**Background**

We run after-school robot classes for children of seven and over. For the spring course we need a baseball batting robot kit: a motor-driven batter with its battery box, and a machine that pitches a paper ball to it. One child pitches and another bats. The children build everything themselves, take it apart afterwards, and use the pieces in other lessons. We expect 10,000 kits a year.

The maker is a toy and teaching-kit firm. It has its own toolroom, plastics and rubber presses, machine tools, sheet-metal work, printers for samples and an electronics bench, and the usual suppliers of castings, springs, fasteners, motors and cable.

**Goals**

- Throw a ball of 25 mm and 2 g at least 0.8 m, arriving at the bat's height.
- Swing the bat at 720 degrees a second at 6 V, with a drive of 1.5 W, in either direction.
- Give the bat a hitting face of at least 60 x 20 mm.
- Run for a 60-minute lesson on one set of household cells.
- Show at a glance which way each machine faces.

**Constraints**

- Fit our bricks: 8 mm pitch, 4.8 mm studs and pin holes, bricks 9.6 mm high, plates 3.2 mm.
- Each joint that the children make needs no tool and at most 35 N, in or out.
- Pitching machine within 200 x 160 x 180 mm throughout its throw. Bat's circle within 260 mm. Battery box within 85 x 55 x 40 mm, without its plug.
- Whole kit under 350 g with cells.
- Toy safety to EN 71 and IEC 62115. Cells are reached only with a tool, and no loosened fastener of their door may come off. A cell put in backwards, or a bat held still with the power on, must do no harm.

## Design

**Two children, two machines**

The players act independently, so I want two machines that share nothing but the mat. The batter needs power; the pitcher may not. I consider a pitcher with motor-driven wheels first. Two motors at 0.3 A each would draw 0.6 Ah in an hour. With 0.3 Ah for the bat that is more than the roughly 0.8 Ah in a AAA cell, and fixed wheels suit a home-made paper ball badly. A sprung arm needs no supply and accepts any ball that fits its cup.

The batter's supply goes in a separate box on a cable, so that the hand on the switch can stay outside the bat's circle. In the model the switch is only 95 mm from the bat's axis, so the box must be set farther out. Four cells in series give 6 V. Four AA cells side by side are 58 mm wide, over the 55 mm limit. Turned across the box, their length of 50.5 mm leaves 4.5 mm for walls and contacts, which is too little. Stacked two by two they would fit, but half of them would lie behind the others, and they add about 46 g. Four AAA cells lie flat in a box 47.8 mm wide, under one door.

**Turning the bat with 1.5 W**

The bat turns on an upright axis, so its weight puts no torque on the motor. A 15-hole rod is the handle and reaches 116 mm. A single rod is only 7.8 mm high, too little for the hitting face, so a 9-hole rod goes above and below it. That makes a barrel of 72 x 24 mm. It starts 44 mm from the axis, and the body's upper corners reach 36 mm, so it swings past them.

720 degrees a second is 120 rpm. A size 130 motor runs free at 12,000 rpm; 81:1 brings that to 148 rpm. At 4.5 mN m/A and 66% efficiency I get 0.24 N m per ampere, so a stall at about 0.67 A gives 0.16 N m. On a straight line between those points, 0.03 N m is left at 120 rpm, ample for a 2 g ball and a bat of about 15 g, which rubs with only 0.15 x 0.3 x 4 = 0.2 N mm.

A worm would save gears, but it can't be driven backwards, and children will push the bat. I use four spur stages of 3:1 on two axes 10 mm apart. Three have 10 and 30 teeth of module 0.5. The last has 8 and 24 teeth of module 0.6, because it takes the blows. If a hand catches the swinging bat I allow 0.3 N m: 0.3 / 0.0075 = 40 N on a tooth 4 mm wide, or 40 / (4 x 0.6 x 0.3) = 56 MPa. Acetal yields at about 65 MPa. That is a thin margin on a guessed load, and there is no slip clutch. The load has to be measured before release; if it is higher or tires the teeth, a clutch must go in.

The cross shaft to the bat is acetal too. With ribs of 4.6 x 1.8 mm its torsion constant is about 18 mm⁴, so 0.3 N m gives 300 x 1.8 / 18 = 30 MPa in shear. ABS would yield. Acetal bears about 38 MPa, but the ribs' sharp inner corners raise the stress: they need a radius, and a test with repeated catches. The shaft is keyed in both the handle and a crank pegged on top of it, which shares the torque over two rods.

The gear case is split in three layers, at the two gear axes. Every seat in the case is then an open half-bore, and the gears are laid in from above. Two long screws close it.

**A throw from a rubber band**

The arm is another 15-hole rod, pivoted 76 mm above the mat, with the cup 80 mm behind the pivot. A large wheel rim makes the cup: 27 mm across inside at its web, for a 25 mm ball. The band pulls on a peg 24 mm ahead of the pivot, with about 2.2 N cocked and 1.6 N at the end. The peg comes 25 mm nearer the band's turning point, so the band gives 1.9 x 25 = 47 mJ. Most of it moves the arm. I estimate that the ball leaves at 3 m/s.

An L rod between the posts stops the arm after 66 degrees, and the ball leaves about 30 degrees upward from a height of 150 mm. It comes down to the bat's height in 0.35 s, and 2.6 x 0.35 = 0.9 m.

The trigger is a hook on the rear axle, with the peg 56 mm from the arm's pivot. The peg's load is about 2.2 x 18 / 56 = 0.7 N. The hook is undercut by 15 degrees, so this load draws it shut, and the band's other end pulls on the trigger's tail to close it. The child presses the arm down until it clicks, then pushes the hook forward. Dogs on a keyed collar limit the trigger both ways.

The machine stands on four small wheels laid flat, with rubber tyres as feet. The end holes of the long rods are crosses: they key both axles to the rails, and without them the legs could fold.

**Joints that children undo**

At this volume the plastic pieces are injection moulded, and I spend the tools where they repeat. One 15-hole rod serves as bat handle, throwing arm and both rails. Rods part at half their thickness, with a degree of draft each way, and the hole pins meet there. Bricks and rods are ABS; shafts, pegs and gears are acetal. The tyres are pressed in natural rubber.

Studs, pegs and shafts are 0.06 mm over their seats, but only along lines where a wall can give. I estimate 4 N for a stud, 14 N for a shaft in a rod, and 12.5 N in and 15 N out for a snap peg. The peg's lip is 5.15 mm across, for a hole of 4.8 mm. At 5.5 mm its prongs would bend twice as far, and a leg on two pegs would need 2 x 25 = 50 N.

If every stud gripped, the motor would need 16 x 4 = 64 N and the batter's face plate 32 x 4 = 128 N. So only eight sockets grip in each, near the ends, and the others are eased. The motor's eight bear 16 x 12 + 16 x 4 = 256 N mm, against 160 N mm at a stall; if a hand catches the bat, the face plate has to help, and how much it bears is still to be worked out. The moulds must hold these faces to 0.02 mm, closer than general moulding.

Two yellow pinions on the batter's face are its eyes, and a small pilot at the pitcher's front looks the way it throws.

**Cells, cable and heat**

Bought contacts snap into slots in the battery case. Shoulder walls stop each cell, and the plus button lies 0.5 mm behind them, so a reversed cell can't touch it. The door has two captive M2 screws in brass inserts. A small board carries a reversing slide switch, the jack and a resettable 0.35 A fuse, which isn't a part in the model yet. The fuse guards against a short, but part-used cells may stall the motor without tripping it. So a bimetal cut-out, glued to the motor's can, opens at 65 °C. The motor's lead has a moulded strain relief held between case layers, and its plug goes into an extension lead from the box.

**Building and servicing**

The factory closes the gear case and the battery box. The children stack beams and plates round the motor, peg on legs and skids, and push the bat's shaft in last. The pitcher is stacked sideways from its left rail, each piece sliding on until it meets the one before. The band is hooked on before the right post closes the frame. Cells change with two screws; a broken brick is simply swapped.

**Against the brief**

- Throw of 0.8 m: 0.9 m estimated, to be tested. 0.8 m needs 2.8 m/s, only 7% under my estimate; if it falls short, the band must be stronger.
- Bat speed and power: met by calculation at 6 V, with a 1.5 W motor, up to 0.03 N m of load; at 0.05 N m the speed falls to about 100 rpm. At 4.8 V even the free speed falls to 118 rpm. The switch reverses it.
- Hitting face: met, 72 x 24 mm.
- One lesson: 0.3 Ah needed of about 0.8 Ah; to be tested.
- Facing: met, by eyes and pilot.
- Brick fit: met on pitch, heights and 4.8 mm pin holes; the studs are 4.86 mm, and the grips are to be tested.
- 35 N: met by estimate for single short pegs and shafts, for the bat's outer rod and its shaft through crank and handle, with 2 x 14 = 28 N each, and for a long peg that is pushed through a post into a spacer: 15 + 12.5 = 27.5 N. Met too for a leg, a skid, the crank or any other piece on two snap pegs, with 2 x 12.5 = 25 N in and 2 x 15 = 30 N out, and for the pitcher's left post, which slides over the ribs of two long pegs, and the pilot's plate on its two ribbed pegs, with 2 x 15 = 30 N each. Not shown for a beam, the motor and the batter's face plate: 8 x 4 = 32 N each is too close for an estimate. They have to be measured, and fewer sockets must grip if they exceed 35 N. Missed by the pitcher's last rail, which meets two axles and two pegs at once: 2 x 14 + 2 x 12.5 = 53 N in and 2 x 14 + 2 x 15 = 58 N out. It has to be worked on from one end. Before the kit is released, it must grip at fewer places, so that it needs no more than 35 N, without loosening the axles or the bat's handle, which is the same rod. Whether everything holds in play has to be tested.
- Sizes: met. The pitcher sweeps 175 x 138 x 157 mm, the bat 232 mm, and the box is 74 x 48 x 34 mm with its switch knob.
- Mass: 280 g estimated, to be weighed.
- Safety: the tool-only door, captive screws and reversed-cell guard are built in; the trigger's catch and the fuse are still missing; the stalled motor and the standards are to be tested.

One weak spot I can't accept: the trigger fires at about 1.2 N, so a careless touch will do it, and the cup may hit the face of a child who leans over to load it. Before the kit is released it needs a safety catch that blocks the hook unless a finger holds it aside, at the cost of another piece. Two others stay open. A blocked bat turns the batter on its skids: 0.16 N m at 53 mm needs 3 N of grip, more than the whole kit weighs, so the skids need a fastening to the mat. And the pilot's arms are held only by a light press fit; their pins need a snap. The model still lacks the safety catch, the fuse, the skids' fastening and the snap for the pilot's arms, and the pitcher's last rail still has all its grips.

design.py (build123d, millimetres) builds the pieces and their assembly, and ends with product, the parts list, where each made piece names the folder of its shop programs. Its other words: bodies: what moves as one, the first standing still; joins: how the copies of a body hold; joints: a tree, each at 0 in the pose drawn; stops: copies that meet at the end of a range; couples: gears, screws, belts and cables; springs: their two ends; cables: drawn only; order: each copy with the way it comes from, and how far; show: about six seconds of the product at work; yearly: how many are made in a year; spec: the ratings, loads, sizes and flows of such a product; drives: what moves each axis; tools: tool points with their payload. Part 1 of 2:

FILE: design.py
"""A motor-driven batter, its battery box and a rubber-band pitching machine, built from an 8 mm brick kit."""

import math

from build123d import *


# ---------------------------------------------------------------- the brick system
PITCH = 8
GAP = 0.2  # each piece is this much under the grid
BORE = 4.8  # pin hole and stud socket of the 8 mm brick system
GRIP = 0.06  # studs, pegs and shafts are this much over their seats, along lines where a wall can give
EASE, RIB_PLAY = 0.1, 0.06  # play beside those lines, and at the flanks of a shaft's ribs
PLAY = 0.2  # running fits
DRAFT = 1
DEEP_DRAFT = 0.6  # tall walls that stand next to other bricks
STUD_D, STUD_H, STUD_BORE = BORE + GRIP, 1.7, 3
PLATE_H, BRICK_H, WALL, SOCKET_H = 3.2, 9.6, 1.5, 2
TUBE_D, TUBE_BORE = 6.5, 4.6  # under the plates
BEAM_HOLES, BEAM_HOLE_Z, BEAM_CORE = 7, 5.6, 1.4
ROD_W, ROD_T = 7.6, PITCH - GAP
SEAT_D, SEAT_H = 5.8, 0.8  # counterbore for a peg's collar or lip
EDGE, KEY_MOUTH_D, KEY_MOUTH_L = 0.2, 5.4, 1  # lead-in of studs and pin holes, and of cross holes
T_BAR, T_STEM = 2, 6  # pitches from the corner hole
L_FOOT, L_LEG = 3, 4  # pitches from the corner hole
SHAFT_D, RIB, LEAD = BORE - PLAY, 1.8, 0.5
PEG_D, PEG_BORE, PEG_COLLAR, PEG_FLOOR = BORE + GRIP, 2.8, 5.6, 1
PEG_LIP, PEG_LIP_L, PEG_SLIT, PEG_SLIT_L = 5.15, 0.92, 1.4, 6.5  # 1.5% strain, about 12.5 N in and 15 N out
FRICTION_RIB = 1  # width of the two ribs on a peg's unslit length
BUSH_D, BUSH_H = 7.2, 3.9
BARREL_D, BARREL_L, BARREL_DEPTH = 7, 12, 8.4
PLATE_L_STUDS, PLATE_S_STUDS = (6, 8), (4, 2)
PLATE_PEG_H = 5.4  # on the pilot's plate
EYE_MODULE, EYE_TEETH, EYE_FACE, EYE_ROOT = 1, 8, 5, 3.3

# ---------------------------------------------------------------- wheels
WHEEL_D, WHEEL_H, RIM_T, WEB_T, SPOKES, SPOKE_T = 23, 13, 1.3, 1.4, 6, 1.2
RIDGE_D, RIDGE_H = 25, 8
TYRE_D, TYRE_H, TYRE_WALL, TYRE_R, TYRE_STRETCH = 34, 14, 2.8, 2.5, 0.2
TREADS, TREAD_W, TREAD_DEPTH = 18, 1.6, 0.7
CUP_D, CUP_BACK, CUP_DEPTH, CUP_RIDGE_D, CUP_RIDGE_H, CUP_HOLES = 30.4, 8, 12, 33.5, 2, 4  # back and depth from the web

# ---------------------------------------------------------------- pilot
LEGS_W, LEGS_H, LEG_FRONT, FOOT_H, HIP_H = 15.6, 16, 2.4, 3.2, 2.4
TORSO_H, SHOULDER_W, NECK_H = 12.8, 12.8, 5
SHOULDER_X, SHOULDER_Z, SHOULDER_PIN, SHOULDER_PIN_L, SHOULDER_COLLAR = 7.8, 9.4, 2.8, 3, 0.8
ARM_T, ARM_R, UPPER_ARM, FOREARM, ELBOW_BEND, HAND_D, HAND_BORE = 3.8, 2.3, 6, 7, 45, 5.2, 3.2
HEAD_D, HEAD_H, HEAD_R, COLLAR_D, COLLAR_H = 10, 8.4, 2, 6.8, 1
CAP_D, CAP_SKIRT, CAP_CROWN, PEAK_L, PEAK_T, CAP_TURN = 13, 3, 3.4, 4, 1.1, 25

# ---------------------------------------------------------------- gear motor: Y along the output, Z toward the studs
MOTOR_W, MOTOR_STUDS = 23.8, 8
MOTOR_L = MOTOR_STUDS * PITCH - GAP
MOTOR_BOTTOM, MOTOR_TOP = -BRICK_H - BEAM_HOLE_Z, 20
MODULE, PINION_TEETH, WHEEL_TEETH, SHIFT, BACKLASH = 0.5, 10, 30, 0.3, 0.1  # three of the four stages, 81 : 1 in all
LAST_MODULE, LAST_PINION_TEETH, LAST_WHEEL_TEETH, LAST_WHEEL_SHIFT = 0.6, 8, 24, 0.45  # the output stage bears the stall and the blows
STAGE = WHEEL_TEETH / PINION_TEETH
LAY_Z = MODULE * (PINION_TEETH + WHEEL_TEETH) / 2
PINION_L, WHEEL_L, OUTPUT_L, MOTOR_PINION_L = 5.2, 2.5, 4.6, 4
HUB_D, COLLAR_L, THRUST_D, SOCKET_L = 7.2, 6.8, 9, 6.6
OUTPUT_Y = -7.4  # outer face of the output wheel
END_PLAY, BEARING_WALL = 0.2, 2.8
HEEL_D, HEEL_L = 3.9, 0.6  # the output stands on a heel, so that its rim clears the next wheel
GEAR_RECESS, WHEEL_RECESS = (4.8, 10.8), 1  # between a wheel's hub and rim
GEAR_Y = [OUTPUT_Y - OUTPUT_L - END_PLAY - k * PINION_L for k in range(3)]  # where each double gear's pinion meets its wheel
PIN_D, PIN_PLAY, MAIN_PIN_L, LAY_PIN_L, PIN_SEAT = 2, 0.12, 14, 22, 4.4  # dowel pins ISO 2338; the main pin ends 1.2 short of the spindle
CAN_D, CAN_FLATS, CAN_L, NOSE_D, NOSE_L, BELL_D, BELL_L, SPINDLE_L = 20.1, 15.1, 25, 6.15, 1.7, 10, 2.3, 9.4  # motor size 130
SPINDLE_FLAT = 0.5  # from the axis; it keys the pinion
CAN_Y = GEAR_Y[2] - END_PLAY - SPINDLE_L
TAG_X, TAG_Z, TAG_L = 3.5, 8, 4
CUTOUT_T, CUTOUT_L, CUTOUT_W, CUTOUT_Y, CUTOUT_Z = 2.4, 13.5, 5.4, CAN_Y - 9.5, 3.3  # thermal cut-out on a flat of the can
MOTOR_SCREWS = [(x, -28.9) for x in (-7.8, 7.8)]
MOTOR_DOWELS = [(-9, -3), (9, -60.8)]
DOWEL_D, DOWEL_H, POST_D = 2, 2, 4.2
LEAD_D = 2
LEAD_SLOT, RELIEF_W, RELIEF_H, RELIEF_IN, RELIEF_OUT, RELIEF_L = 3.5, 6, 5, 1, 3, 11  # angled strain relief of the motor's lead

# ---------------------------------------------------------------- tapping screws ST2.2
SCREW_D, SCREW_HEAD, SCREW_HEAD_H, SCREW_SHORT, SCREW_LONG = 2.2, 4.2, 1.8, 6.5, 19
PILOT_D, CLEAR_D, HEAD_ROOM, BOSS_D, WELL_D = 1.7, 2.5, 4.6, 4.6, 7

# ---------------------------------------------------------------- battery box: the plug is at +Y
BOX_STUDS = (6, 9)
BOX_W, BOX_L = (n * PITCH - GAP for n in BOX_STUDS)
CASE_H, COVER_H = 24, 8
DECK_Z, DOOR_T, DOOR_LEDGE = 14, 1.5, 0.6
CELL_D, CELL_L, CELL_PITCH, CELL_Z = 10.3, 44.3, 10.8, 7.6  # IEC LR03
CELL_X = [(k - 1.5) * CELL_PITCH for k in range(4)]
BAY_Y, BAY_WALL, BAY_EDGE, CRADLE_Y = 25, 1.2, 3, 14
CONTACT_SLOT, SHOULDER_EDGE = 1.2, 4.6  # a contact stands between the bay's wall and a shoulder wall, which stops the cell
STRIP_T, CONTACT_W, CONTACT_TAG_W, CONTACT_TAG_H, LANCE = 0.3, 9.4, 3, 3.5, 0.7  # the lance on the tag snaps over the deck
BUTTON_D, BUTTON_Y, BUTTON_GAP = 3.6, 23.1, 4.8  # the plus button lies 0.5 behind the shoulders, so that a reversed cell can't reach it
COIL_D, COIL_TIP_D, COIL_WIRE, COIL_GAP, COIL_FREE, COIL_PRESS = 7, 3.5, 0.5, 7.8, 7, 0.3  # 1.3 N/mm: 4.5 N fitted, 6.5 N with the cell on the shoulders
MARK_L, MARK_W, MARK_H, MARK_Y = 4, 1, 0.4, 18.5  # plus and minus signs in the bay
CONTACT_PLACES = [(0, 1, (-1, 1)), (-CELL_PITCH, -1, (1, -1)), (CELL_PITCH, -1, (1, -1)), (CELL_X[0], 1, (1,)), (CELL_X[-1], 1, (-1,))]  # x, end of the bay, poles
DOOR_SCREWS = [(0, y) for y in (-30, 30)]
CAPTIVE_D, CAPTIVE_PITCH, CAPTIVE_L, CAPTIVE_THREAD, CAPTIVE_NECK, CAPTIVE_HEAD, CAPTIVE_HEAD_H = 2, 0.4, 8, 3, 1.4, 4, 1.6  # necked screw M2
SLEEVE_BORE = 2.4  # the door is tapped: the screw's thread is turned through it once, and its neck then stays in it
INSERT_D, INSERT_L, INSERT_Z, INSERT_BOSS = 3, 4, 7, 5.4  # brass insert M2
DOOR_BOSS_H, DIMPLE_D, DIMPLE_H = 3.6, 3, 0.4  # the dimple sinks the gate's mark
COVER_SCREWS = [(0, -19), (0, 6)]
SPIGOT_H = 1
BOARD_W, BOARD_L, BOARD_T, BOARD_Y = 42, 19, 1.6, 24
BOARD_SCREWS = [(x, -5) for x in (-16, 16)]
HEADER_X, HEADER_W, HEADER_L, HEADER_H, HEADER_DEPTH = -8, 5.9, 7.6, 4.8, 4.5  # JST PH, side entry
HEADER_PINS = [(HEADER_X + x, -3.2) for x in (-1, 1)]  # plus, minus
HEADER_HOLE, HEADER_LEG, WIRE_PLUG_W, WIRE_PLUG_L, WIRE_PLUG_H, WIRE_PLUG_KEY = 0.8, 0.5, 4.7, 6.9, 3.2, 1
WIRE_D, PAD_HOLE, LEG_D = 1.2, 1.1, 0.8
JACK_W, JACK_L, JACK_H, JACK_NOSE_D, JACK_NOSE_L = 7, 12, 6, 5.6, 2.7
JACK_PINS = [(0, -0.5), (0, 6)]
SWITCH_X, SWITCH_Y, SWITCH_W, SWITCH_L, SWITCH_H, THROW, KNOB = 13, 5.5, 14, 7, 6, 2.5, 3
SWITCH_PINS = [(SWITCH_X + x, SWITCH_Y + y) for y in (-1.75, 1.75) for x in (-4, 0, 4)]
PLUG_PIN_D, PLUG_PIN_L, PLUG_D, PLUG_L, BOOT_D, BOOT_L = 3.5, 14, 7.5, 15, 3.2, 11  # 3.5 mm phone plug, IEC 60603-11
SOCKET_BODY_L = 19

# ---------------------------------------------------------------- pitching machine
FRAME_Z = 28
AXLE_Y, RAIL_X, POST_X, SPACER_X, FOOT_X = 7 * PITCH, 2.5 * PITCH, 1.5 * PITCH, 0.5 * PITCH, 6.5 * PITCH
PIVOT_Z = FRAME_Z + T_STEM * PITCH
BAND_AT, LOCK_AT, CUP_AT = 3 * PITCH, 7 * PITCH, 10 * PITCH  # from the pivot
TRIGGER_X, TRIGGER_LEG, TRIGGER_HUB = -6, 2 * PITCH, 9
TRIGGER_BOSS = RAIL_X - ROD_T - BUSH_H + TRIGGER_X - GAP  # its hub reaches to a bush that lies on the rail
HOOK_D, HOOK_RISE, HOOK_UNDERCUT = 9.2, 1, 15  # the peg's load draws the hook shut; it fires at 1.2 N
HOOK_RELIEF_D, HOOK_RELIEF = SEAT_D, 3.2  # room for the peg's lip
HOOK_SLACK = 1.2  # the peg may sink this far before it pushes the hook aside
TRIGGER_OPEN = 28  # the peg is free from 15; the dogs of the stop collar end the swing both ways
HORN_AT, HORN_TURN, HORN_D, HORN_L, TAIL_W = 8, -105, 3.4, 5, 5  # the band pulls on the trigger's tail and shuts it with 17 N mm
DOG_ANGLE, DOG_L = 70, 2
COLLAR_X = TRIGGER_X + ROD_T / 2 + DOG_L + GAP / 2 + BUSH_H / 2
TO_AXLE = math.degrees(math.atan2(T_STEM * PITCH, AXLE_Y))
COCKED = TO_AXLE - math.degrees(math.atan2(TRIGGER_LEG, LOCK_AT + TRIGGER_LEG))
ARM_DOWN = COCKED - TO_AXLE + math.degrees(math.asin((ROD_W + TRIGGER_HUB) / 2 / math.hypot(T_STEM * PITCH, AXLE_Y)))  # it lies on the stop collar
ARM_DIP = -1.1  # the hook's lip presses the arm down as it passes the peg
STOP_AT = ((L_FOOT - 2) * PITCH, (T_STEM - L_LEG) * PITCH)  # the top of the L rod between the posts, ahead of the pivot and under it
ARM_THROWN = COCKED + math.degrees(math.atan2(STOP_AT[1], STOP_AT[0]) - math.asin(ROD_W / math.hypot(*STOP_AT)))  # the ball leaves here, about 30 degrees upward
CUP_RISE = 16
BAND_T, BAND_W, BAND_X = 0.8, 0.8, -1.3  # as stretched: 2.2 N cocked, 1.6 N at the stop

# ---------------------------------------------------------------- batter, and where things stand
BODY_TOP = ROD_W / 2 + PLATE_L_STUDS[1] * PITCH
LEG_X, SKID_X, BEAM_X = 3.5 * PITCH, 4.5 * PITCH, 2.5 * PITCH
FACE_Z = MOTOR_BOTTOM + 4 * BRICK_H
HANDLE_Z = BODY_TOP + 9
BARREL_AT = 6 * PITCH
BATTER_AT, BATTER_TURN, BAT_TURN = (55, 175), 3, 11
BOX_AT, BOX_TURN = (134, 105), 3
COUPLER_AT, COUPLER_TURN = (33, 238), 8

LOW = (Align.CENTER, Align.CENTER, Align.MIN)
HIGH = (Align.CENTER, Align.CENTER, Align.MAX)


# ================================================================ sketches that pieces share
def cross(d, rib, plane=Plane.XY):
    """The section of a cross shaft, or of its hole."""
    with BuildSketch(plane) as sketch:
        Rectangle(d, rib)
        Rectangle(rib, d)
        Circle(d / 2, mode=Mode.INTERSECT)
    return sketch.sketch


def cross_hole(plane=Plane.XY):
    """It grips the tips of one pair of ribs only, so that its hub springs oval: 6 N to slide a bush, 14 N a rod."""
    with BuildSketch(plane) as sketch:
        Circle((SHAFT_D + EASE) / 2)
        Rectangle(RIB + RIB_PLAY, PITCH, mode=Mode.INTERSECT)
        add(cross(SHAFT_D - GRIP, RIB + RIB_PLAY))
    return sketch.sketch


def friction_ribs(plane=Plane.XY):
    """The two ribs by which an unslit peg grips. Its tube springs oval: 15 N in a pin hole."""
    with BuildSketch(plane) as sketch:
        Circle(PEG_D / 2)
        Rectangle(PITCH, FRICTION_RIB, mode=Mode.INTERSECT)
    return sketch.sketch


def sockets(places, z):
    """Closed sockets that grip a stud on two lands only: 4 N on a stud, 13 N on the pilot's neck."""
    with BuildSketch(Plane.XY.offset(z)) as sketch:
        with Locations(*places):
            Circle((STUD_D + EASE) / 2)
            Rectangle(FRICTION_RIB, PITCH, mode=Mode.SUBTRACT)
            Circle(BORE / 2)
    return sketch.sketch


def teeth(module, count, shift, plane, root=None):
    """A spur gear of 20 degrees with round roots, and a tooth on its x axis."""
    pressure = math.radians(20)
    pitch = module * count / 2
    base, tip = pitch * math.cos(pressure), pitch + module * (0.95 + shift)
    root = root or pitch - module * (1.25 - shift)
    thick = module * (math.pi / 2 + 2 * shift * math.tan(pressure)) - BACKLASH / 2
    involute = lambda a: math.tan(a) - a
    half = lambda r: thick / (2 * pitch) + involute(pressure) - involute(math.acos(min(base / r, 1)))
    polar = lambda r, a: (r * math.cos(a), r * math.sin(a))
    foot = max(base, root + module * 0.45)
    flank = [foot, (foot + tip) / 2, tip]
    step = 2 * math.pi / count
    with BuildSketch(plane) as sketch:
        with BuildLine():
            for a in (k * step for k in range(count)):
                ThreePointArc([polar(r, a - half(r)) for r in flank])
                ThreePointArc([polar(tip, a + side * half(tip)) for side in (-1, 0, 1)])
                ThreePointArc([polar(r, a + half(r)) for r in flank[::-1]])
                ThreePointArc(polar(foot, a + half(foot)), polar(root, a + step / 2), polar(foot, a + step - half(foot)))
        make_face()
    return sketch.sketch


def oblong(width, length, z, radius=0.3, at=(0, 0)):
    with BuildSketch(Plane.XY.offset(z)) as sketch:
        with Locations(at):
            RectangleRounded(width, length, radius)
    return sketch.sketch


def discs(d, places, z):
    with BuildSketch(Plane.XY.offset(z)) as sketch:
        with Locations(*places):
            Circle(d / 2)
    return sketch.sketch


def grid(across, along):
    """Places on the brick grid, about the origin."""
    return [((i - (across - 1) / 2) * PITCH, (j - (along - 1) / 2) * PITCH) for i in range(across) for j in range(along)]


def pin_hole():
    """The room of a pin hole along Z, with a counterbore and a lead-in at each end."""
    floor = ROD_T / 2 - SEAT_H
    mouth = [(BORE / 2, floor - EDGE), (BORE / 2 + EDGE, floor), (SEAT_D / 2 - 0.05, floor), (SEAT_D / 2, ROD_T / 2), (0, ROD_T / 2)]
    with BuildPart() as hole:
        with BuildSketch(Plane.XZ):
            Polygon(*mouth, *[(r, -z) for r, z in mouth[::-1]], align=None)
        revolve(axis=Axis.Z)
    return hole.part


def keyed_hole():
    """The room of a cross hole along Z, with a round lead-in at each end."""
    with BuildPart() as hole:
        extrude(cross_hole(), ROD_T / 2, both=True)
        for side in (1, -1):
            extrude(discs(KEY_MOUTH_D, [(0, 0)], side * ROD_T / 2), -side * KEY_MOUTH_L, taper=15)
    return hole.part


# ================================================================ rods and joints
def rod(legs, keyed=()):
    """A rod of straight legs, each given as (first hole, last hole) in pitches. Keyed: the holes that are crosses."""
    holes = {(i, j) for (a, b), (c, d) in legs for i in range(a, c + 1) for j in range(b, d + 1)} - {(i, 0) for i in keyed}
    with BuildPart() as part:
        with BuildSketch():
            for first, last in legs:
                start, end = Vector(first) * PITCH, Vector(last) * PITCH
                SlotCenterPoint((start + end) / 2, end, ROD_W)
        extrude(amount=ROD_T / 2, both=True, taper=DRAFT)
        with Locations(*[(i * PITCH, j * PITCH) for i, j in sorted(holes)]):
            add(pin_hole(), mode=Mode.SUBTRACT)
        for i in keyed:
            with Locations((i * PITCH, 0)):
                add(keyed_hole(), mode=Mode.SUBTRACT)
    return part.part


def make_rod_15():
    """The crosses in its ends key the axles to the rails, so that the legs can't fold."""
    return rod([((0, 0), (14, 0))], keyed=(0, 14))


def make_rod_9():
    return rod([((0, 0), (8, 0))], keyed=(0, 8))


def make_rod_3():
    return rod([((0, 0), (2, 0))])


def make_t_rod():
    return rod([((-T_BAR, 0), (T_BAR, 0)), ((0, 0), (0, T_STEM))])


def make_l_rod():
    return rod([((0, 0), (L_FOOT, 0)), ((L_FOOT, 0), (L_FOOT, L_LEG))])


def make_crank():
    return rod([((0, 0), (2, 0))], keyed=(0,))


def dogs(angle, middle, z):
    """Two opposite sectors of the ring round the trigger's bore."""
    with BuildSketch(Plane.XY.offset(z)) as sketch:
        with PolarLocations(0, 2, start_angle=middle):
            Polygon((0, 0), *[Vector(2 * TRIGGER_HUB, 0).rotate(Axis.Z, side * angle / 2) for side in (-1, 1)], align=None)
        Circle(TRIGGER_HUB / 2 - EDGE, mode=Mode.INTERSECT)
        Circle(BORE / 2 + EDGE, mode=Mode.SUBTRACT)
    return sketch.sketch


def hook_mouth(d, slack, z):
    """The room for the arm's peg in the trigger's head, open to the rear."""
    seat, low = Vector(TRIGGER_LEG, TRIGGER_LEG), Vector(TRIGGER_LEG, TRIGGER_LEG - slack)
    normal = Vector(0, 1).rotate(Axis.Z, HOOK_UNDERCUT - 45)
    roof, floor = seat + normal * d / 2, low - Vector(0, d / 2)
    with BuildSketch(Plane.XY.offset(z)) as sketch:
        Polygon(low, seat, roof, roof + normal.rotate(Axis.Z, 90) * PITCH, floor - Vector(PITCH, 0), floor, align=None)
        SlotCenterPoint((seat + low) / 2, seat, d)
    return sketch.sketch


HORN = Vector(HORN_AT, 0).rotate(Axis.Z, HORN_TURN)


def make_trigger():
    """A bent rod that turns on the rear axle. Its last hole is an open hook, whose round back lets the arm's peg push it aside and click in."""
    elbow, head = Vector(TRIGGER_LEG, 0), Vector(TRIGGER_LEG, TRIGGER_LEG)
    with BuildPart() as part:
        with BuildSketch():
            SlotCenterPoint(elbow / 2, elbow, ROD_W)
            SlotCenterPoint((elbow + head) / 2, head, ROD_W)
            SlotCenterPoint(HORN / 2, HORN, TAIL_W)
            Circle(TRIGGER_HUB / 2)
            with Locations(head + Vector(HOOK_RISE, HOOK_RISE)):
                Circle(HOOK_D / 2)
        extrude(amount=ROD_T / 2, both=True, taper=DRAFT)
        extrude(discs(ROD_W, [(0, 0)], -ROD_T / 2), -TRIGGER_BOSS, taper=DRAFT)
        extrude(dogs(DOG_ANGLE, 0, ROD_T / 2), DOG_L)
        extrude(discs(HORN_D, [HORN], ROD_T / 2), HORN_L, taper=DRAFT)
        with Locations(elbow / 2, elbow, (elbow + head) / 2):
            add(pin_hole(), mode=Mode.SUBTRACT)
        extrude(discs(BORE - EASE / 2, [(0, 0)], 0), PITCH, both=True, taper=-DEEP_DRAFT, mode=Mode.SUBTRACT)
        extrude(discs(TAIL_W / 2, [HORN], -ROD_T / 2), ROD_T - WALL, taper=DRAFT, mode=Mode.SUBTRACT)  # cored
        extrude(discs(BORE + 4 * EDGE, [(0, 0)], -ROD_T / 2 - TRIGGER_BOSS), 2 * EDGE, taper=45, mode=Mode.SUBTRACT)
        extrude(hook_mouth(PEG_D + EASE, HOOK_SLACK, 0), ROD_T / 2, both=True, taper=-DRAFT, mode=Mode.SUBTRACT)
        extrude(hook_mouth(HOOK_RELIEF_D, HOOK_SLACK - 0.4, HOOK_RELIEF - ROD_T / 2), -HOOK_RELIEF, taper=-DRAFT, mode=Mode.SUBTRACT)
    return part.part


def make_stop_collar():
    """A bush with two dogs toward -Z, between those of the trigger."""
    with BuildPart() as part:
        extrude(discs(TRIGGER_HUB, [(0, 0)], 0), BUSH_H / 2, both=True, taper=DRAFT)
        extrude(dogs(180 - DOG_ANGLE - TRIGGER_OPEN, COCKED - TRIGGER_OPEN / 2 + 90, -BUSH_H / 2), -DOG_L)
        extrude(cross_hole(), BUSH_H, both=True, mode=Mode.SUBTRACT)
    return part.part


def make_cross_joint():
    """A cross hole along Y at the origin, and two pin holes along Z."""
    with BuildPart() as part:
        with BuildSketch():
            SlotCenterPoint((PITCH / 2, 0), (2 * PITCH, 0), ROD_W)
        extrude(amount=ROD_T / 2, both=True, taper=DRAFT)
        with BuildSketch(Plane.XZ):
            Rectangle(2 * PITCH, 2 * PITCH, align=(Align.MAX, Align.CENTER))
            Circle(ROD_T / 2, mode=Mode.SUBTRACT)
        extrude(amount=PITCH, both=True, mode=Mode.SUBTRACT)
        with Locations((PITCH, 0), (2 * PITCH, 0)):
            add(pin_hole(), mode=Mode.SUBTRACT)
        add(keyed_hole(), rotation=(90, 0, 0), mode=Mode.SUBTRACT)
    return part.part


def make_t_joint():
    """An eye with a cross hole along Z, and a barrel with a cross socket along X."""
    with BuildPart() as part:
        with BuildSketch():
            Circle(ROD_W / 2)
        extrude(amount=ROD_T / 2, both=True, taper=DRAFT)
        with BuildSketch(Plane.YZ):
            Circle(BARREL_D / 2)
        extrude(amount=BARREL_L)
        chamfer(part.faces().sort_by(Axis.X)[-1].edges(), 0.3)
        add(keyed_hole(), mode=Mode.SUBTRACT)
        extrude(cross_hole(Plane.YZ.offset(BARREL_L)), -BARREL_DEPTH, mode=Mode.SUBTRACT)
    return part.part


def make_bush():
    with BuildPart() as part:
        with BuildSketch(Plane.XZ) as section:
            Rectangle(BUSH_D / 2, BUSH_H, align=(Align.MIN, Align.CENTER))
            fillet(section.vertices().group_by(Axis.X)[-1], 0.6)
        revolve(axis=Axis.Z)
        extrude(cross_hole(), BUSH_H, both=True, mode=Mode.SUBTRACT)
    return part.part


# ================================================================ shafts and pegs, along X
def shaft(pitches):
    with BuildPart() as part:
        Cylinder(SHAFT_D / 2, pitches * PITCH - GAP, rotation=(0, 90, 0))
        chamfer(part.edges().filter_by(GeomType.CIRCLE), LEAD)
        extrude(cross(PITCH, RIB, Plane.YZ), pitches * PITCH, both=True, mode=Mode.INTERSECT)
    return part.part


def make_shaft_12():
    return shaft(12)


def make_shaft_5():
    return shaft(5)


def make_shaft_4():
    return shaft(4)


def make_shaft_3():
    return shaft(3)


def peg_end(pitches, side):
    """Half the section of a peg from its collar to one tip. The lip snaps into a counterbore, and has a ramp each way."""
    tip = pitches * PITCH - GAP / 2
    foot = tip - PEG_LIP_L
    points = [(SEAT_H, PEG_COLLAR), (SEAT_H, PEG_D), (foot, PEG_D), (foot + (PEG_COLLAR - PEG_D) / 2, PEG_COLLAR), (tip, SHAFT_D), (tip, PEG_BORE)]
    return [(side * x, d / 2) for x, d in points][::side]


def peg_slit(pitches, side):
    """The room of a peg's slit. The lip dies out toward the slit, so that the closed prongs pass a pin hole."""
    tip = side * (pitches * PITCH - GAP / 2)
    with BuildPart() as room:
        with BuildSketch():
            with Locations((tip, 0)):
                SlotOverall(2 * PEG_SLIT_L, PEG_SLIT)
        extrude(amount=PITCH, both=True)
        with BuildSketch(Plane.YZ.offset(tip)):
            Circle(PITCH / 2)
            SlotOverall(PEG_LIP, BORE, mode=Mode.SUBTRACT)
        extrude(amount=2 * PEG_LIP_L, both=True)
    return room.part


def peg(pitches):
    """A slit friction peg: one pitch on the -X side of its collar, and this many on the other."""
    with BuildPart() as part:
        with BuildSketch(Plane.XZ):
            Polygon(*peg_end(1, -1), *peg_end(pitches, 1), align=None)
        revolve(axis=Axis.X)
        if pitches > 1:  # its unslit length grips by two ribs
            unslit = pitches * PITCH - PEG_SLIT_L
            with BuildSketch(Plane.YZ.offset(SEAT_H)):
                Circle(PITCH / 2)
                Circle((BORE - EASE) / 2, mode=Mode.SUBTRACT)
                add(friction_ribs(), mode=Mode.SUBTRACT)
            extrude(amount=unslit, mode=Mode.SUBTRACT)
        add([peg_slit(1, -1), peg_slit(pitches, 1)], mode=Mode.SUBTRACT)
        with Locations((0, PEG_D / 2 + 0.05, 0)):  # a flat sinks the gate's mark
            Box(2 * SEAT_H, 1, PEG_COLLAR, align=(Align.CENTER, Align.MIN, Align.CENTER), mode=Mode.SUBTRACT)
    return part.part


def make_peg_s():
    return peg(1)


def make_peg_l():
    return peg(2)


def make_shaft_peg():
    """A peg toward -X and a cross shaft toward +X."""
    with BuildPart() as part:
        with BuildSketch():
            Polygon((0, 0), (0, SHAFT_D / 2), (ROD_T - LEAD, SHAFT_D / 2), (ROD_T, SHAFT_D / 2 - LEAD), (ROD_T, 0), align=None)
        revolve(axis=Axis.X)
        extrude(cross(PITCH, RIB, Plane.YZ), PITCH, mode=Mode.INTERSECT)
        with BuildSketch(Plane.XZ):
            Polygon(*peg_end(1, -1), (0, PEG_COLLAR / 2), (0, 0), (-PEG_FLOOR, 0), (-PEG_FLOOR, PEG_BORE / 2), align=None)
        revolve(axis=Axis.X)
        add(peg_slit(1, -1), mode=Mode.SUBTRACT)
    return part.part


def make_pinion():
    with BuildPart() as part:
        extrude(teeth(EYE_MODULE, EYE_TEETH, 0, Plane.XY, EYE_ROOT), EYE_FACE / 2, both=True)
        Cylinder(EYE_ROOT - 0.1, ROD_T)
        add(keyed_hole(), mode=Mode.SUBTRACT)
    return part.part


# ================================================================ plates and beams, standing on z = 0
def plate(across, along):
    """A studded plate with a pin hole through each tube of its end rows."""
    width, length = across * PITCH - GAP, along * PITCH - GAP
    tubes = grid(across - 1, along - 1)
    holes = [(x, y) for x, y in tubes if abs(y) == (along / 2 - 1) * PITCH]
    blind = [place for place in tubes if place not in holes]
    with BuildPart() as part:
        extrude(oblong(width, length, 0), PLATE_H, taper=DRAFT)
        extrude(oblong(width - 2 * WALL, length - 2 * WALL, 0), SOCKET_H, mode=Mode.SUBTRACT)
        extrude(discs(TUBE_D + 0.4, holes, SEAT_H), SOCKET_H - SEAT_H)
        extrude(discs(BORE, [(x, y) for x, y in grid(across, along) if abs(y) > (along / 2 - 2) * PITCH], 0), SOCKET_H, mode=Mode.SUBTRACT)
        extrude(discs(BORE, holes, 0), PLATE_H, mode=Mode.SUBTRACT)
        extrude(discs(BORE + 4 * EDGE, holes, PLATE_H), -2 * EDGE, taper=45, mode=Mode.SUBTRACT)
        extrude(discs(BORE + 2 * EDGE, holes, SEAT_H), EDGE, taper=45, mode=Mode.SUBTRACT)
        if blind:
            extrude(discs(TUBE_D, blind, 0), SOCKET_H)
            extrude(discs(TUBE_BORE, blind, 0), SOCKET_H, mode=Mode.SUBTRACT)
        extrude(discs(STUD_D, grid(across, along), PLATE_H), STUD_H)
        chamfer(part.edges().group_by(Axis.Z)[-1], EDGE)
    return part.part


def make_plate_l():
    """Only eight sockets near its corners grip, so that it goes on with 32 N. The others are eased."""
    eased = [(x, y) for x, y in grid(*PLATE_L_STUDS) if abs(x) < PITCH or abs(y) < 3 * PITCH]
    with BuildPart() as part:
        add(plate(*PLATE_L_STUDS))
        extrude(discs(STUD_D + EASE, eased, 0), SOCKET_H, mode=Mode.SUBTRACT)
    return part.part


def make_plate_s():
    return plate(*PLATE_S_STUDS)


PLATE_PEGS = grid(*PLATE_S_STUDS)[:2]


def make_pilot_plate():
    """A small plate with two pegs in place of the studs at one end: they reach well into the cross joint."""
    with BuildPart() as part:
        add(plate(*PLATE_S_STUDS))
        extrude(discs(STUD_D + GAP, PLATE_PEGS, PLATE_H), STUD_H, mode=Mode.SUBTRACT)
        extrude(discs(BORE - EASE, PLATE_PEGS, PLATE_H), PLATE_PEG_H - LEAD, taper=DEEP_DRAFT)
        extrude(discs(BORE - 3 * EASE, PLATE_PEGS, PLATE_H + PLATE_PEG_H - LEAD), LEAD, taper=25)
        for x, y in PLATE_PEGS:
            extrude(friction_ribs(Plane((x, y, PLATE_H))), PLATE_PEG_H - LEAD)
        extrude(discs(PEG_BORE, PLATE_PEGS, PLATE_H), PLATE_PEG_H, taper=-DEEP_DRAFT, mode=Mode.SUBTRACT)
    return part.part


def make_beam():
    """A brick of 1 x 8 along Y, with pin holes across it."""
    length, studs, holes = (BEAM_HOLES + 1) * PITCH - GAP, grid(1, BEAM_HOLES + 1), grid(1, BEAM_HOLES)
    with BuildPart() as part:
        extrude(oblong(ROD_T, length, 0), BRICK_H, taper=DEEP_DRAFT)
        extrude(oblong(BORE, length - 2 * WALL, 0), SOCKET_H, mode=Mode.SUBTRACT)
        extrude(discs(PITCH - BORE, holes, 0), SOCKET_H)
        with BuildSketch(Plane.XY.offset(SOCKET_H)):
            with Locations(*studs):
                Rectangle(BORE - GAP, BEAM_CORE)
        extrude(amount=BRICK_H - SOCKET_H - WALL, taper=DRAFT, mode=Mode.SUBTRACT)
        extrude(discs(STUD_D, studs, BRICK_H), STUD_H)
        chamfer(part.edges().group_by(Axis.Z)[-1], EDGE)
        extrude(discs(STUD_BORE, studs, BRICK_H), STUD_H, mode=Mode.SUBTRACT)
        with Locations(*[Location((x, y, BEAM_HOLE_Z), (0, 90, 0)) for x, y in holes]):
            add(pin_hole(), mode=Mode.SUBTRACT)
    return part.part


# ================================================================ wheels, about z = 0
def rim(d, below, above, ridge_d, ridge_h):
    """Half the section of a wheel's hub, web and rim, with the ridge that keeps a tyre on."""
    lean = math.tan(math.radians(DRAFT))
    hub, inner = ROD_W / 2, d / 2 - RIM_T
    upper, lower = ([(0, ROD_T / 2), (hub - lean * ROD_T / 2, ROD_T / 2), (hub, WEB_T / 2), (inner - lean * reach, WEB_T / 2), (inner, reach),
                     (d / 2 - lean * reach, reach), (d / 2, ridge_h / 2), (ridge_d / 2 - lean * ridge_h, ridge_h / 2)] for reach in (above, below))
    with BuildSketch(Plane.XZ) as sketch:
        Polygon(*upper, (ridge_d / 2, 0), *[(r, -z) for r, z in lower[::-1]], align=None)
    return sketch.sketch


def make_wheel_s():
    with BuildPart() as part:
        revolve(rim(WHEEL_D, WHEEL_H / 2, WHEEL_H / 2, RIDGE_D, RIDGE_H), Axis.Z)
        with BuildSketch():
            with PolarLocations(WHEEL_D / 4 + 0.8, SPOKES):
                Rectangle(WHEEL_D / 2 - 3.2, SPOKE_T)
        extrude(amount=ROD_T / 2 - GAP, both=True, taper=DRAFT)
        add(keyed_hole(), mode=Mode.SUBTRACT)
    return part.part


def make_tyre():
    with BuildPart() as part:
        with BuildSketch(Plane.XZ) as section:
            with Locations(((WHEEL_D - TYRE_STRETCH) / 2, 0)):
                Rectangle((TYRE_D - WHEEL_D + TYRE_STRETCH) / 2, TYRE_H, align=(Align.MIN, Align.CENTER))
            fillet(section.vertices().group_by(Axis.X)[-1], TYRE_R)
            RectangleRounded(TYRE_D - 2 * TYRE_WALL, TYRE_H - 2 * TYRE_WALL, 1, mode=Mode.SUBTRACT)  # hollow
        revolve(axis=Axis.Z)
        for side in (1, -1):
            with BuildSketch(Plane.XY.offset(side * TREAD_W / 2)):
                with PolarLocations(TYRE_D / 2, TREADS, start_angle=side * 90 / TREADS):
                    Rectangle(2 * TREAD_DEPTH, TREAD_W)
            extrude(amount=side * TYRE_H / 2, mode=Mode.SUBTRACT)
    return part.part


def make_wheel_l():
    with BuildPart() as part:
        revolve(rim(CUP_D, CUP_BACK, CUP_DEPTH, CUP_RIDGE_D, CUP_RIDGE_H), Axis.Z)
        with BuildSketch():
            with PolarLocations(PITCH, CUP_HOLES, start_angle=45):
                Circle(BORE / 2 + 1)
        extrude(amount=ROD_T / 2 - SEAT_H, both=True, taper=DRAFT)
        with PolarLocations(PITCH, CUP_HOLES, start_angle=45):
            add(pin_hole(), mode=Mode.SUBTRACT)
        add(keyed_hole(), mode=Mode.SUBTRACT)
    return part.part


# ================================================================ pilot, facing +Y
def make_pilot_legs():
    feet, rear = grid(2, 1), ROD_T / 2
    with BuildPart() as part:
        extrude(oblong(LEGS_W, ROD_T, 0, 0.5), FOOT_H, taper=DRAFT)
        extrude(oblong(LEGS_W - 0.3, rear + LEG_FRONT + 0.5, FOOT_H, 0.8, (0, (LEG_FRONT + 0.3 - rear) / 2 + 0.1)), LEGS_H - FOOT_H - HIP_H, taper=DRAFT)
        extrude(oblong(LEGS_W - 1.2, rear + LEG_FRONT - 0.4, LEGS_H - HIP_H, 0.8, (0, (LEG_FRONT + 0.3 - rear) / 2 + 0.1)), HIP_H, taper=DRAFT)
        with BuildSketch():  # the parting between the legs
            with Locations((0, rear), (0, -rear)):
                Rectangle(3, 3, rotation=45)
        extrude(amount=LEGS_H, taper=-DRAFT, mode=Mode.SUBTRACT)
        extrude(discs(STUD_D, feet, LEGS_H), STUD_H)
        extrude(sockets(feet, 0), SOCKET_H, mode=Mode.SUBTRACT)
        extrude(discs(BORE - 1, feet, SOCKET_H), LEGS_H - SOCKET_H - WALL, taper=DRAFT, mode=Mode.SUBTRACT)  # cored
    return part.part


def shoulder(side):
    """Beside the torso's flank, with Z out of it and X forward."""
    return Plane((side * SHOULDER_X, 0, SHOULDER_Z), x_dir=(0, 1, 0), z_dir=(side, 0, 0))


def torso_room():
    """The hollow above the torso's socket."""
    with BuildPart() as room:
        loft([oblong(PITCH + BORE - 0.6, BORE - 0.2, SOCKET_H, 0.6), oblong(SHOULDER_W - 2 * WALL, BORE - 0.6, TORSO_H - WALL, 0.6)])
    return room.part


def make_pilot_torso():
    with BuildPart() as part:
        loft([oblong(LEGS_W, ROD_T, 0, 0.6), oblong(SHOULDER_W, ROD_T - 0.4, TORSO_H, 0.6)])
        fillet(part.edges().group_by(Axis.Z)[-1], 0.5)
        extrude(oblong(PITCH + BORE, BORE, 0), SOCKET_H, mode=Mode.SUBTRACT)
        add(torso_room(), mode=Mode.SUBTRACT)
        extrude(discs(STUD_D, [(0, 0)], TORSO_H), NECK_H)
        chamfer(part.edges().group_by(Axis.Z)[-1], 0.3)
        extrude(discs(PEG_BORE, [(0, 0)], TORSO_H + NECK_H), -NECK_H, taper=DRAFT, mode=Mode.SUBTRACT)
        with BuildSketch(shoulder(1), shoulder(-1)):
            Circle(SHOULDER_PIN / 2)
        extrude(amount=-SHOULDER_X / 2, mode=Mode.SUBTRACT)
    return part.part


def pilot_arm(side):
    """The pin points along -Z from the origin; X is forward, and the arm hangs toward -side * Y."""
    elbow = Vector(0, -side * UPPER_ARM)
    reach = Vector(math.sin(math.radians(ELBOW_BEND)), -side * math.cos(math.radians(ELBOW_BEND)))
    hand = elbow + reach * FOREARM
    with BuildPart() as part:
        with BuildSketch(Plane.XY.offset(ARM_T / 2)) as outline:
            SlotCenterPoint(elbow / 2, (0, 0), 2 * ARM_R)
            SlotCenterPoint(elbow + reach * 1.5, elbow, 2 * ARM_R)
            fillet(outline.vertices().sort_by_distance(elbow + Vector(ARM_R, side * 1))[0], 1)
        extrude(amount=ARM_T / 2, both=True)
        fillet(part.faces().sort_by(Axis.Z)[-1].edges(), 1.8)
        fillet(part.faces().sort_by(Axis.Z)[0].edges(), 0.5)
        with BuildSketch(Plane.XY.offset(ARM_T / 2)):
            with Locations(hand):
                Circle(HAND_D / 2)
                Circle(HAND_BORE / 2, mode=Mode.SUBTRACT)
            SlotCenterPoint(hand + reach * 2, hand, HAND_BORE - 0.8, mode=Mode.SUBTRACT)
        extrude(amount=1.4, both=True)
        extrude(discs(SHOULDER_PIN + 0.5, [(0, 0)], 0), -SHOULDER_COLLAR)
        extrude(discs(SHOULDER_PIN + GRIP, [(0, 0)], 0), -SHOULDER_PIN_L)
        chamfer(part.edges().group_by(Axis.Z)[0], 0.3)
    return part.part


def make_pilot_right_arm():
    return pilot_arm(1)


def make_pilot_left_arm():
    return pilot_arm(-1)


def make_pilot_head():
    with BuildPart() as part:
        extrude(discs(HEAD_D, [(0, 0)], COLLAR_H + HEAD_H / 2), HEAD_H / 2, both=True, taper=DRAFT)
        fillet(part.faces().filter_by(Plane.XY).edges(), HEAD_R)
        extrude(discs(COLLAR_D, [(0, 0)], 0), COLLAR_H + 1)
        extrude(discs(STUD_D, [(0, 0)], COLLAR_H + HEAD_H), STUD_H)
        extrude(sockets([(0, 0)], 0), NECK_H + GAP, mode=Mode.SUBTRACT)
        extrude(discs(BORE - GAP, [(0, 0)], NECK_H), HEAD_H - NECK_H - 0.6, taper=2 * DRAFT, mode=Mode.SUBTRACT)  # cored
    return part.part


def make_pilot_cap():
    """The head's crown lies on z = 0."""
    with BuildPart() as part:
        extrude(discs(CAP_D, [(0, 0)], -CAP_SKIRT), CAP_SKIRT + CAP_CROWN, taper=2 * DRAFT)
        fillet(part.edges().group_by(Axis.Z)[-1], 4.5)
        with BuildSketch(Plane.XY.offset(-CAP_SKIRT)):
            with Locations((0, CAP_D / 2)):
                RectangleRounded(HEAD_D, 2 * PEAK_L, 3.5)
        extrude(amount=PEAK_T)
        with BuildSketch(Plane.XZ) as room:
            Rectangle(HEAD_D / 2 + 0.1, CAP_SKIRT, align=(Align.MIN, Align.MAX))
            fillet(room.vertices().sort_by_distance((HEAD_D, 0, 0))[0], HEAD_R - GAP)
        revolve(axis=Axis.Z, mode=Mode.SUBTRACT)
        extrude(sockets([(0, 0)], 0), SOCKET_H, mode=Mode.SUBTRACT)
    return part.part


# ================================================================ gear motor
def on_axis(y, z=0):
    """Across a shaft of the gear motor, looking toward the output."""
    return Plane((0, y, z), x_dir=(1, 0, 0), z_dir=(0, 1, 0))


def bearing(d, y0, y1, z=0):
    with BuildSketch(on_axis(y0, z)) as sketch:
        Circle(d / 2)
    return extrude(sketch.sketch, y1 - y0, mode=Mode.PRIVATE)


OUTPUT_WALL = (-COLLAR_L, -COLLAR_L + BEARING_WALL)
LAY_WALLS = [(GEAR_Y[1] + END_PLAY, GEAR_Y[0] - WHEEL_L - END_PLAY), (GEAR_Y[2] - WHEEL_L - END_PLAY - BEARING_WALL, GEAR_Y[2] - WHEEL_L - END_PLAY)]
MAIN_WALL = (GEAR_Y[2] + END_PLAY, GEAR_Y[1] - WHEEL_L - END_PLAY)
NOSE_WALL = (CAN_Y + 0.1, CAN_Y + NOSE_L)
BELL_WALL = (CAN_Y - CAN_L - BELL_L + 0.2, CAN_Y - CAN_L - 0.1)
CAN_RIB = (CAN_Y - CAN_L + 4, CAN_Y - CAN_L + 4 + WALL)  # holds the motor down
LAY_PIN_Y = (OUTPUT_WALL[0] + LAY_WALLS[1][1] + LAY_PIN_L) / 2
PINION_CLEAR = 3.6
FLOOR_Z = MOTOR_BOTTOM + PLATE_H


def motor_outline(z, inset=0):
    return oblong(MOTOR_W - 2 * inset, MOTOR_L - 2 * inset, z, 0.6, (0, -MOTOR_L / 2))


def bulkhead(span, z):
    """The plan of a cross wall of the motor case."""
    with BuildSketch(Plane.XY.offset(z)) as sketch:
        with Locations((0, sum(span) / 2)):
            Rectangle(MOTOR_W - WALL, span[1] - span[0])
    return sketch.sketch


def main_seats():
    """The bores of the output, of its pin and of the motor, half in the base and half in the frame."""
    return [bearing(HUB_D + PLAY, -COLLAR_L - 1, 1), bearing(PIN_D + PIN_PLAY, MAIN_WALL[0] - 1, MAIN_WALL[1] + 1),
            bearing(NOSE_D + GRIP, NOSE_WALL[0] - 1, NOSE_WALL[1] + 1), bearing(BELL_D + GRIP, BELL_WALL[0] - 1, BELL_WALL[1] + 1)]


def lay_seat():
    return bearing(PIN_D, LAY_PIN_Y - LAY_PIN_L - 0.1, LAY_PIN_Y + 0.1, LAY_Z)


def lead_slot():
    """The way out for the motor's lead, in the rear wall of the base."""
    with BuildSketch(on_axis(-MOTOR_L)) as sketch:
        Trapezoid(LEAD_D + 1.2, LEAD_SLOT, 87, align=(Align.CENTER, Align.MIN))
    return sketch.sketch


def make_motor_base():
    rows = [(x, y - MOTOR_L / 2) for x, y in grid(1, MOTOR_STUDS - 1)]
    eased = [(x, y - MOTOR_L / 2) for x, y in grid(2, MOTOR_STUDS) if abs(y) < 2 * PITCH]  # the eight sockets at the ends grip, with 32 N
    with BuildPart() as part:
        extrude(motor_outline(0), MOTOR_BOTTOM + SOCKET_H, taper=DEEP_DRAFT)
        extrude(motor_outline(0, WALL), FLOOR_Z, taper=DEEP_DRAFT, mode=Mode.SUBTRACT)
        for span in (OUTPUT_WALL, MAIN_WALL, NOSE_WALL, BELL_WALL):
            extrude(bulkhead(span, FLOOR_Z), -FLOOR_Z, taper=DEEP_DRAFT)
        with BuildSketch(Plane.XY.offset(FLOOR_Z)):  # guides that keep the motor from turning
            with Locations(*[(side * (CAN_FLATS / 2 + 1.75), sum(CAN_RIB) / 2) for side in (-1, 1)]):
                Rectangle(3.5, WALL)
        extrude(amount=-FLOOR_Z, taper=DEEP_DRAFT)
        extrude(discs(BOSS_D, MOTOR_SCREWS, 0), FLOOR_Z, taper=-DEEP_DRAFT)
        extrude(discs(POST_D, MOTOR_DOWELS, 0), FLOOR_Z, taper=-DEEP_DRAFT)
        extrude(discs(DOWEL_D + 0.1, MOTOR_DOWELS, 0), FLOOR_Z + 1, taper=DEEP_DRAFT, mode=Mode.SUBTRACT)
        extrude(discs(PILOT_D + 0.1, MOTOR_SCREWS, 0), FLOOR_Z + 1, taper=DEEP_DRAFT, mode=Mode.SUBTRACT)
        add(main_seats(), mode=Mode.SUBTRACT)
        extrude(lead_slot(), WALL + 0.3, both=True, mode=Mode.SUBTRACT)
        with BuildSketch(Plane.XY.offset(MOTOR_BOTTOM)):  # sockets for two rows of studs
            with Locations((0, -MOTOR_L / 2)):
                Rectangle(2 * PITCH - GAP, MOTOR_L - 0.4)
                Rectangle(PITCH + BORE, MOTOR_L - 2 * WALL, mode=Mode.SUBTRACT)
            with Locations(*rows):
                Circle(TUBE_D / 2)
                Circle(TUBE_BORE / 2, mode=Mode.SUBTRACT)
            with Locations(*eased):
                RegularPolygon((STUD_D + EASE) / 2, 8, major_radius=False, rotation=22.5, mode=Mode.SUBTRACT)  # flats toward the wall and the tubes
        extrude(amount=SOCKET_H)
    return part.part


def make_motor_frame():
    """The middle layer of the case: the output and the motor lie under it, the lay pin on top."""
    middle = LAY_Z / 2
    with BuildPart() as part:
        with BuildSketch(Plane.XY.offset(middle)):
            with Locations((0, -MOTOR_L / 2)):
                RectangleRounded(MOTOR_W + 0.1, MOTOR_L + 0.1, 0.6)
        extrude(amount=middle, both=True, taper=DEEP_DRAFT)
        extrude(motor_outline(middle, WALL + 0.05), middle, both=True, taper=-DEEP_DRAFT, mode=Mode.SUBTRACT)
        for span in LAY_WALLS:
            extrude(bulkhead(span, middle), middle, taper=DEEP_DRAFT)
            extrude(bulkhead(span, middle), PINION_CLEAR - middle)
        for span in (MAIN_WALL, NOSE_WALL):
            extrude(bulkhead(span, middle), -middle, taper=DEEP_DRAFT)
            extrude(bulkhead(span, middle), LAY_Z - PINION_CLEAR - middle)
        extrude(bulkhead(OUTPUT_WALL, middle), middle, both=True, taper=DEEP_DRAFT)
        extrude(discs(BOSS_D, MOTOR_SCREWS, middle), middle, both=True, taper=DEEP_DRAFT)
        extrude(discs(POST_D, MOTOR_DOWELS, middle), middle, both=True, taper=DEEP_DRAFT)
        extrude(discs(DOWEL_D, MOTOR_DOWELS, middle), middle + DOWEL_H, both=True)
        chamfer(part.edges().group_by(Axis.Z)[0] + part.edges().group_by(Axis.Z)[-1], 0.3)
        extrude(discs(CLEAR_D, MOTOR_SCREWS, middle), middle, both=True, taper=-DEEP_DRAFT, mode=Mode.SUBTRACT)
        add([*main_seats(), lay_seat()], mode=Mode.SUBTRACT)
    return part.part


def make_motor_cover():
    height = MOTOR_TOP - LAY_Z
    studs = [(x, y - MOTOR_L / 2) for x, y in grid(2, MOTOR_STUDS) if abs(y) > PITCH]
    with BuildPart() as part:
        extrude(motor_outline(LAY_Z), height, taper=DEEP_DRAFT)
        extrude(motor_outline(LAY_Z, WALL), height - WALL, taper=DEEP_DRAFT, mode=Mode.SUBTRACT)
        for span in (OUTPUT_WALL, *LAY_WALLS):
            extrude(bulkhead(span, MOTOR_TOP - WALL), WALL - height, taper=DEEP_DRAFT)
        extrude(bulkhead(CAN_RIB, MOTOR_TOP - WALL), CAN_D / 2 - MOTOR_TOP + WALL, taper=DEEP_DRAFT)
        extrude(discs(WELL_D - 0.4, MOTOR_SCREWS, LAY_Z), height - 1, taper=-DEEP_DRAFT)
        extrude(discs(POST_D, MOTOR_DOWELS, LAY_Z), height - 1, taper=-DEEP_DRAFT)
        extrude(discs(DOWEL_D + 0.1, MOTOR_DOWELS, LAY_Z), height - WALL - 0.5, taper=DEEP_DRAFT, mode=Mode.SUBTRACT)
        extrude(discs(HEAD_ROOM, MOTOR_SCREWS, LAY_Z + WALL), height, taper=-DEEP_DRAFT, mode=Mode.SUBTRACT)
        extrude(discs(CLEAR_D, MOTOR_SCREWS, LAY_Z), WALL, mode=Mode.SUBTRACT)
        add(lay_seat(), mode=Mode.SUBTRACT)
        extrude(discs(STUD_D, studs, MOTOR_TOP), STUD_H)
        chamfer(part.edges().group_by(Axis.Z)[-1], EDGE)
    return part.part


def make_output_gear():
    """Along Z, with the face of the motor case at z = 0."""
    back = OUTPUT_Y - OUTPUT_L
    with BuildPart() as part:
        extrude(teeth(LAST_MODULE, LAST_WHEEL_TEETH, LAST_WHEEL_SHIFT, Plane.XY.offset(OUTPUT_Y)), HEEL_L - OUTPUT_L)
        extrude(discs(HEEL_D, [(0, 0)], back), HEEL_L)
        with BuildSketch(Plane.XY.offset(back)):  # cored
            Circle(GEAR_RECESS[1] / 2)
            Circle(GEAR_RECESS[0] / 2, mode=Mode.SUBTRACT)
        extrude(amount=OUTPUT_L / 2, mode=Mode.SUBTRACT)
        extrude(discs(THRUST_D, [(0, 0)], OUTPUT_Y), -COLLAR_L - END_PLAY - OUTPUT_Y)
        extrude(discs(HUB_D, [(0, 0)], OUTPUT_Y), -OUTPUT_Y, taper=DEEP_DRAFT)
        fillet(part.faces().sort_by(Axis.Z)[-1].edges(), 0.3)
        extrude(cross_hole(), -SOCKET_L, mode=Mode.SUBTRACT)
        extrude(discs(PIN_D - GRIP, [(0, 0)], back), PIN_SEAT, mode=Mode.SUBTRACT)
    return part.part


def double_gear_of(module, count):
    """The pinion above z = 0, the wheel below."""
    with BuildPart() as part:
        extrude(teeth(MODULE, WHEEL_TEETH, -SHIFT, Plane.XY), -WHEEL_L)
        extrude(teeth(module, count, SHIFT, Plane.XY), PINION_L)
        with BuildSketch(Plane.XY.offset(-WHEEL_L)):  # cored
            Circle(GEAR_RECESS[1] / 2)
            Circle(GEAR_RECESS[0] / 2, mode=Mode.SUBTRACT)
        extrude(amount=WHEEL_RECESS, mode=Mode.SUBTRACT)
        Hole((PIN_D + PIN_PLAY) / 2)
    return part.part


def make_double_gear():
    return double_gear_of(MODULE, PINION_TEETH)


def make_third_gear():
    return double_gear_of(LAST_MODULE, LAST_PINION_TEETH)


def make_motor_pinion():
    with BuildPart() as part:
        extrude(teeth(MODULE, PINION_TEETH, SHIFT, Plane.XY), -MOTOR_PINION_L)
        with BuildSketch():
            Circle((PIN_D - GRIP) / 2)
            with Locations((SPINDLE_FLAT, 0)):
                Rectangle(PIN_D, PIN_D, align=(Align.MIN, Align.CENTER), mode=Mode.SUBTRACT)
        extrude(amount=-MOTOR_PINION_L, mode=Mode.SUBTRACT)
    return part.part


# ================================================================ battery box
def box_outline(z, inset=0):
    return oblong(BOX_W - 2 * inset, BOX_L - 2 * inset, z, 0.6)


BOARD_Z = CASE_H - BOARD_T
BOARD_BOSSES = [(x, BOARD_Y + y) for x, y in BOARD_SCREWS]
WELL_Z = CASE_H - SPIGOT_H - WALL
DOOR_INSET = 1.3


SHOULDER_Y = BAY_Y - CONTACT_SLOT - BAY_WALL
POLES = [(x, side, side * (-1) ** k) for k, x in enumerate(CELL_X) for side in (-1, 1)]  # x, end of the bay, plus or minus


def contact_width(cells):
    return (cells - 1) * CELL_PITCH + CONTACT_W

def make_battery_case():
    """The cells lie under its deck, the board above."""
    above = DECK_Z + WALL
    with BuildPart() as part:
        extrude(box_outline(CASE_H), -CASE_H, taper=DEEP_DRAFT)
        extrude(box_outline(CASE_H, WALL), above - CASE_H, taper=DEEP_DRAFT, mode=Mode.SUBTRACT)
        extrude(box_outline(0, DOOR_INSET), DOOR_T, mode=Mode.SUBTRACT)
        extrude(box_outline(DOOR_T, DOOR_INSET + DOOR_LEDGE), DECK_Z - DOOR_T, taper=DEEP_DRAFT, mode=Mode.SUBTRACT)
        with BuildSketch(Plane.XY.offset(DECK_Z)):  # the bay's end walls
            with Locations(*[(0, side * (BAY_Y + BAY_WALL / 2)) for side in (-1, 1)]):
                Rectangle(BOX_W - 2 * DOOR_INSET, BAY_WALL)
        extrude(amount=BAY_EDGE - DECK_Z, taper=DEEP_DRAFT)
        with BuildSketch(Plane.XY.offset(DECK_Z)):  # shoulder walls
            with Locations(*[(0, side * (SHOULDER_Y + BAY_WALL)) for side in (-1, 1)]):
                Rectangle(BOX_W - 2 * DOOR_INSET, 2 * BAY_WALL + 1)
            Rectangle(BOX_W, 2 * SHOULDER_Y, mode=Mode.SUBTRACT)
        extrude(amount=SHOULDER_EDGE - DECK_Z, taper=DEEP_DRAFT)
        for x, side, poles in CONTACT_PLACES:  # a slot for each contact, and one through the deck for its tag
            at = (x, side * (BAY_Y - CONTACT_SLOT / 2))
            extrude(oblong(contact_width(len(poles)) + PLAY, CONTACT_SLOT, DECK_Z, 0.1, at), BAY_EDGE - DECK_Z, taper=-DEEP_DRAFT, mode=Mode.SUBTRACT)
            extrude(oblong(CONTACT_TAG_W + PLAY, CONTACT_SLOT, DECK_Z, 0.1, at), WALL, mode=Mode.SUBTRACT)
        for x, side, pole in POLES:  # a gap for each button or spring, and its sign on the deck
            gap = BUTTON_GAP if pole > 0 else COIL_GAP
            with BuildSketch(Plane.XZ.offset(-side * (SHOULDER_Y + BAY_WALL / 2))):
                with Locations((x, BAY_EDGE)):
                    Trapezoid(gap + 0.3, CELL_Z + gap / 2 - BAY_EDGE, 89, align=(Align.CENTER, Align.MIN))
            extrude(amount=BAY_WALL, both=True, mode=Mode.SUBTRACT)
            with BuildSketch(Plane.XY.offset(DECK_Z)):
                with Locations((x, side * MARK_Y)):
                    Rectangle(MARK_L, MARK_W)
                    if pole > 0:
                        Rectangle(MARK_W, MARK_L)
            extrude(amount=-MARK_H)
        with BuildSketch(*[Plane.XZ.offset(y) for y in (-CRADLE_Y, CRADLE_Y)]):  # cradles
            with Locations((0, DECK_Z)):
                Rectangle(BOX_W - 2 * DOOR_INSET, 3, align=(Align.CENTER, Align.MAX))
            with Locations(*[(x, CELL_Z) for x in CELL_X]):
                Circle(CELL_D / 2 + 0.15, mode=Mode.SUBTRACT)
        extrude(amount=0.6, both=True)
        extrude(discs(INSERT_BOSS, DOOR_SCREWS, INSERT_Z), DECK_Z - INSERT_Z, taper=-DEEP_DRAFT)
        extrude(discs(INSERT_D - GRIP, DOOR_SCREWS, INSERT_Z), INSERT_L, mode=Mode.SUBTRACT)
        extrude(discs(SLEEVE_BORE, DOOR_SCREWS, INSERT_Z), DECK_Z - INSERT_Z - 0.5, taper=DEEP_DRAFT, mode=Mode.SUBTRACT)
        extrude(discs(BOSS_D, BOARD_BOSSES, BOARD_Z), above - BOARD_Z, taper=-DEEP_DRAFT)
        extrude(discs(PILOT_D, BOARD_BOSSES, BOARD_Z), -SCREW_SHORT, mode=Mode.SUBTRACT)
        extrude(discs(WELL_D, COVER_SCREWS, CASE_H), above - CASE_H, taper=-DEEP_DRAFT)
        extrude(discs(HEAD_ROOM, COVER_SCREWS, WELL_Z), DECK_Z - WELL_Z - 0.1, taper=-DEEP_DRAFT, mode=Mode.SUBTRACT)
        extrude(discs(BOSS_D + PLAY, COVER_SCREWS, CASE_H), -SPIGOT_H, mode=Mode.SUBTRACT)
        extrude(discs(CLEAR_D, COVER_SCREWS, CASE_H), WELL_Z - CASE_H, mode=Mode.SUBTRACT)
    return part.part


def cover_notches():
    """For the jack and for the switch's knob."""
    with BuildSketch(Plane.XZ.offset(-BOX_L / 2)) as sketch:
        Trapezoid(JACK_NOSE_D + 1.2, JACK_H + 0.2, 87, align=(Align.CENTER, Align.MIN))
        fillet(sketch.vertices().group_by(Axis.Y)[-1], JACK_NOSE_D / 2 - 0.1)
        with Locations((SWITCH_X, 0)):
            Trapezoid(KNOB + 2 * THROW + 1.6, (SWITCH_H + KNOB) / 2 + 0.4, 87, align=(Align.CENTER, Align.MIN))
    return sketch.sketch


def make_battery_cover():
    """Its rim lies on z = 0."""
    ceiling = COVER_H - WALL
    with BuildPart() as part:
        extrude(box_outline(0), COVER_H, taper=DEEP_DRAFT)
        extrude(box_outline(0, WALL), ceiling, taper=DEEP_DRAFT, mode=Mode.SUBTRACT)
        extrude(discs(BOSS_D, COVER_SCREWS, -SPIGOT_H), ceiling + SPIGOT_H, taper=-DEEP_DRAFT)
        extrude(discs(PILOT_D, COVER_SCREWS, -SPIGOT_H), SCREW_SHORT, mode=Mode.SUBTRACT)
        extrude(cover_notches(), WALL + 0.3, both=True, mode=Mode.SUBTRACT)
        extrude(discs(STUD_D, grid(*BOX_STUDS), COVER_H), STUD_H)
        chamfer(part.edges().group_by(Axis.Z)[-1], EDGE)
    return part.part
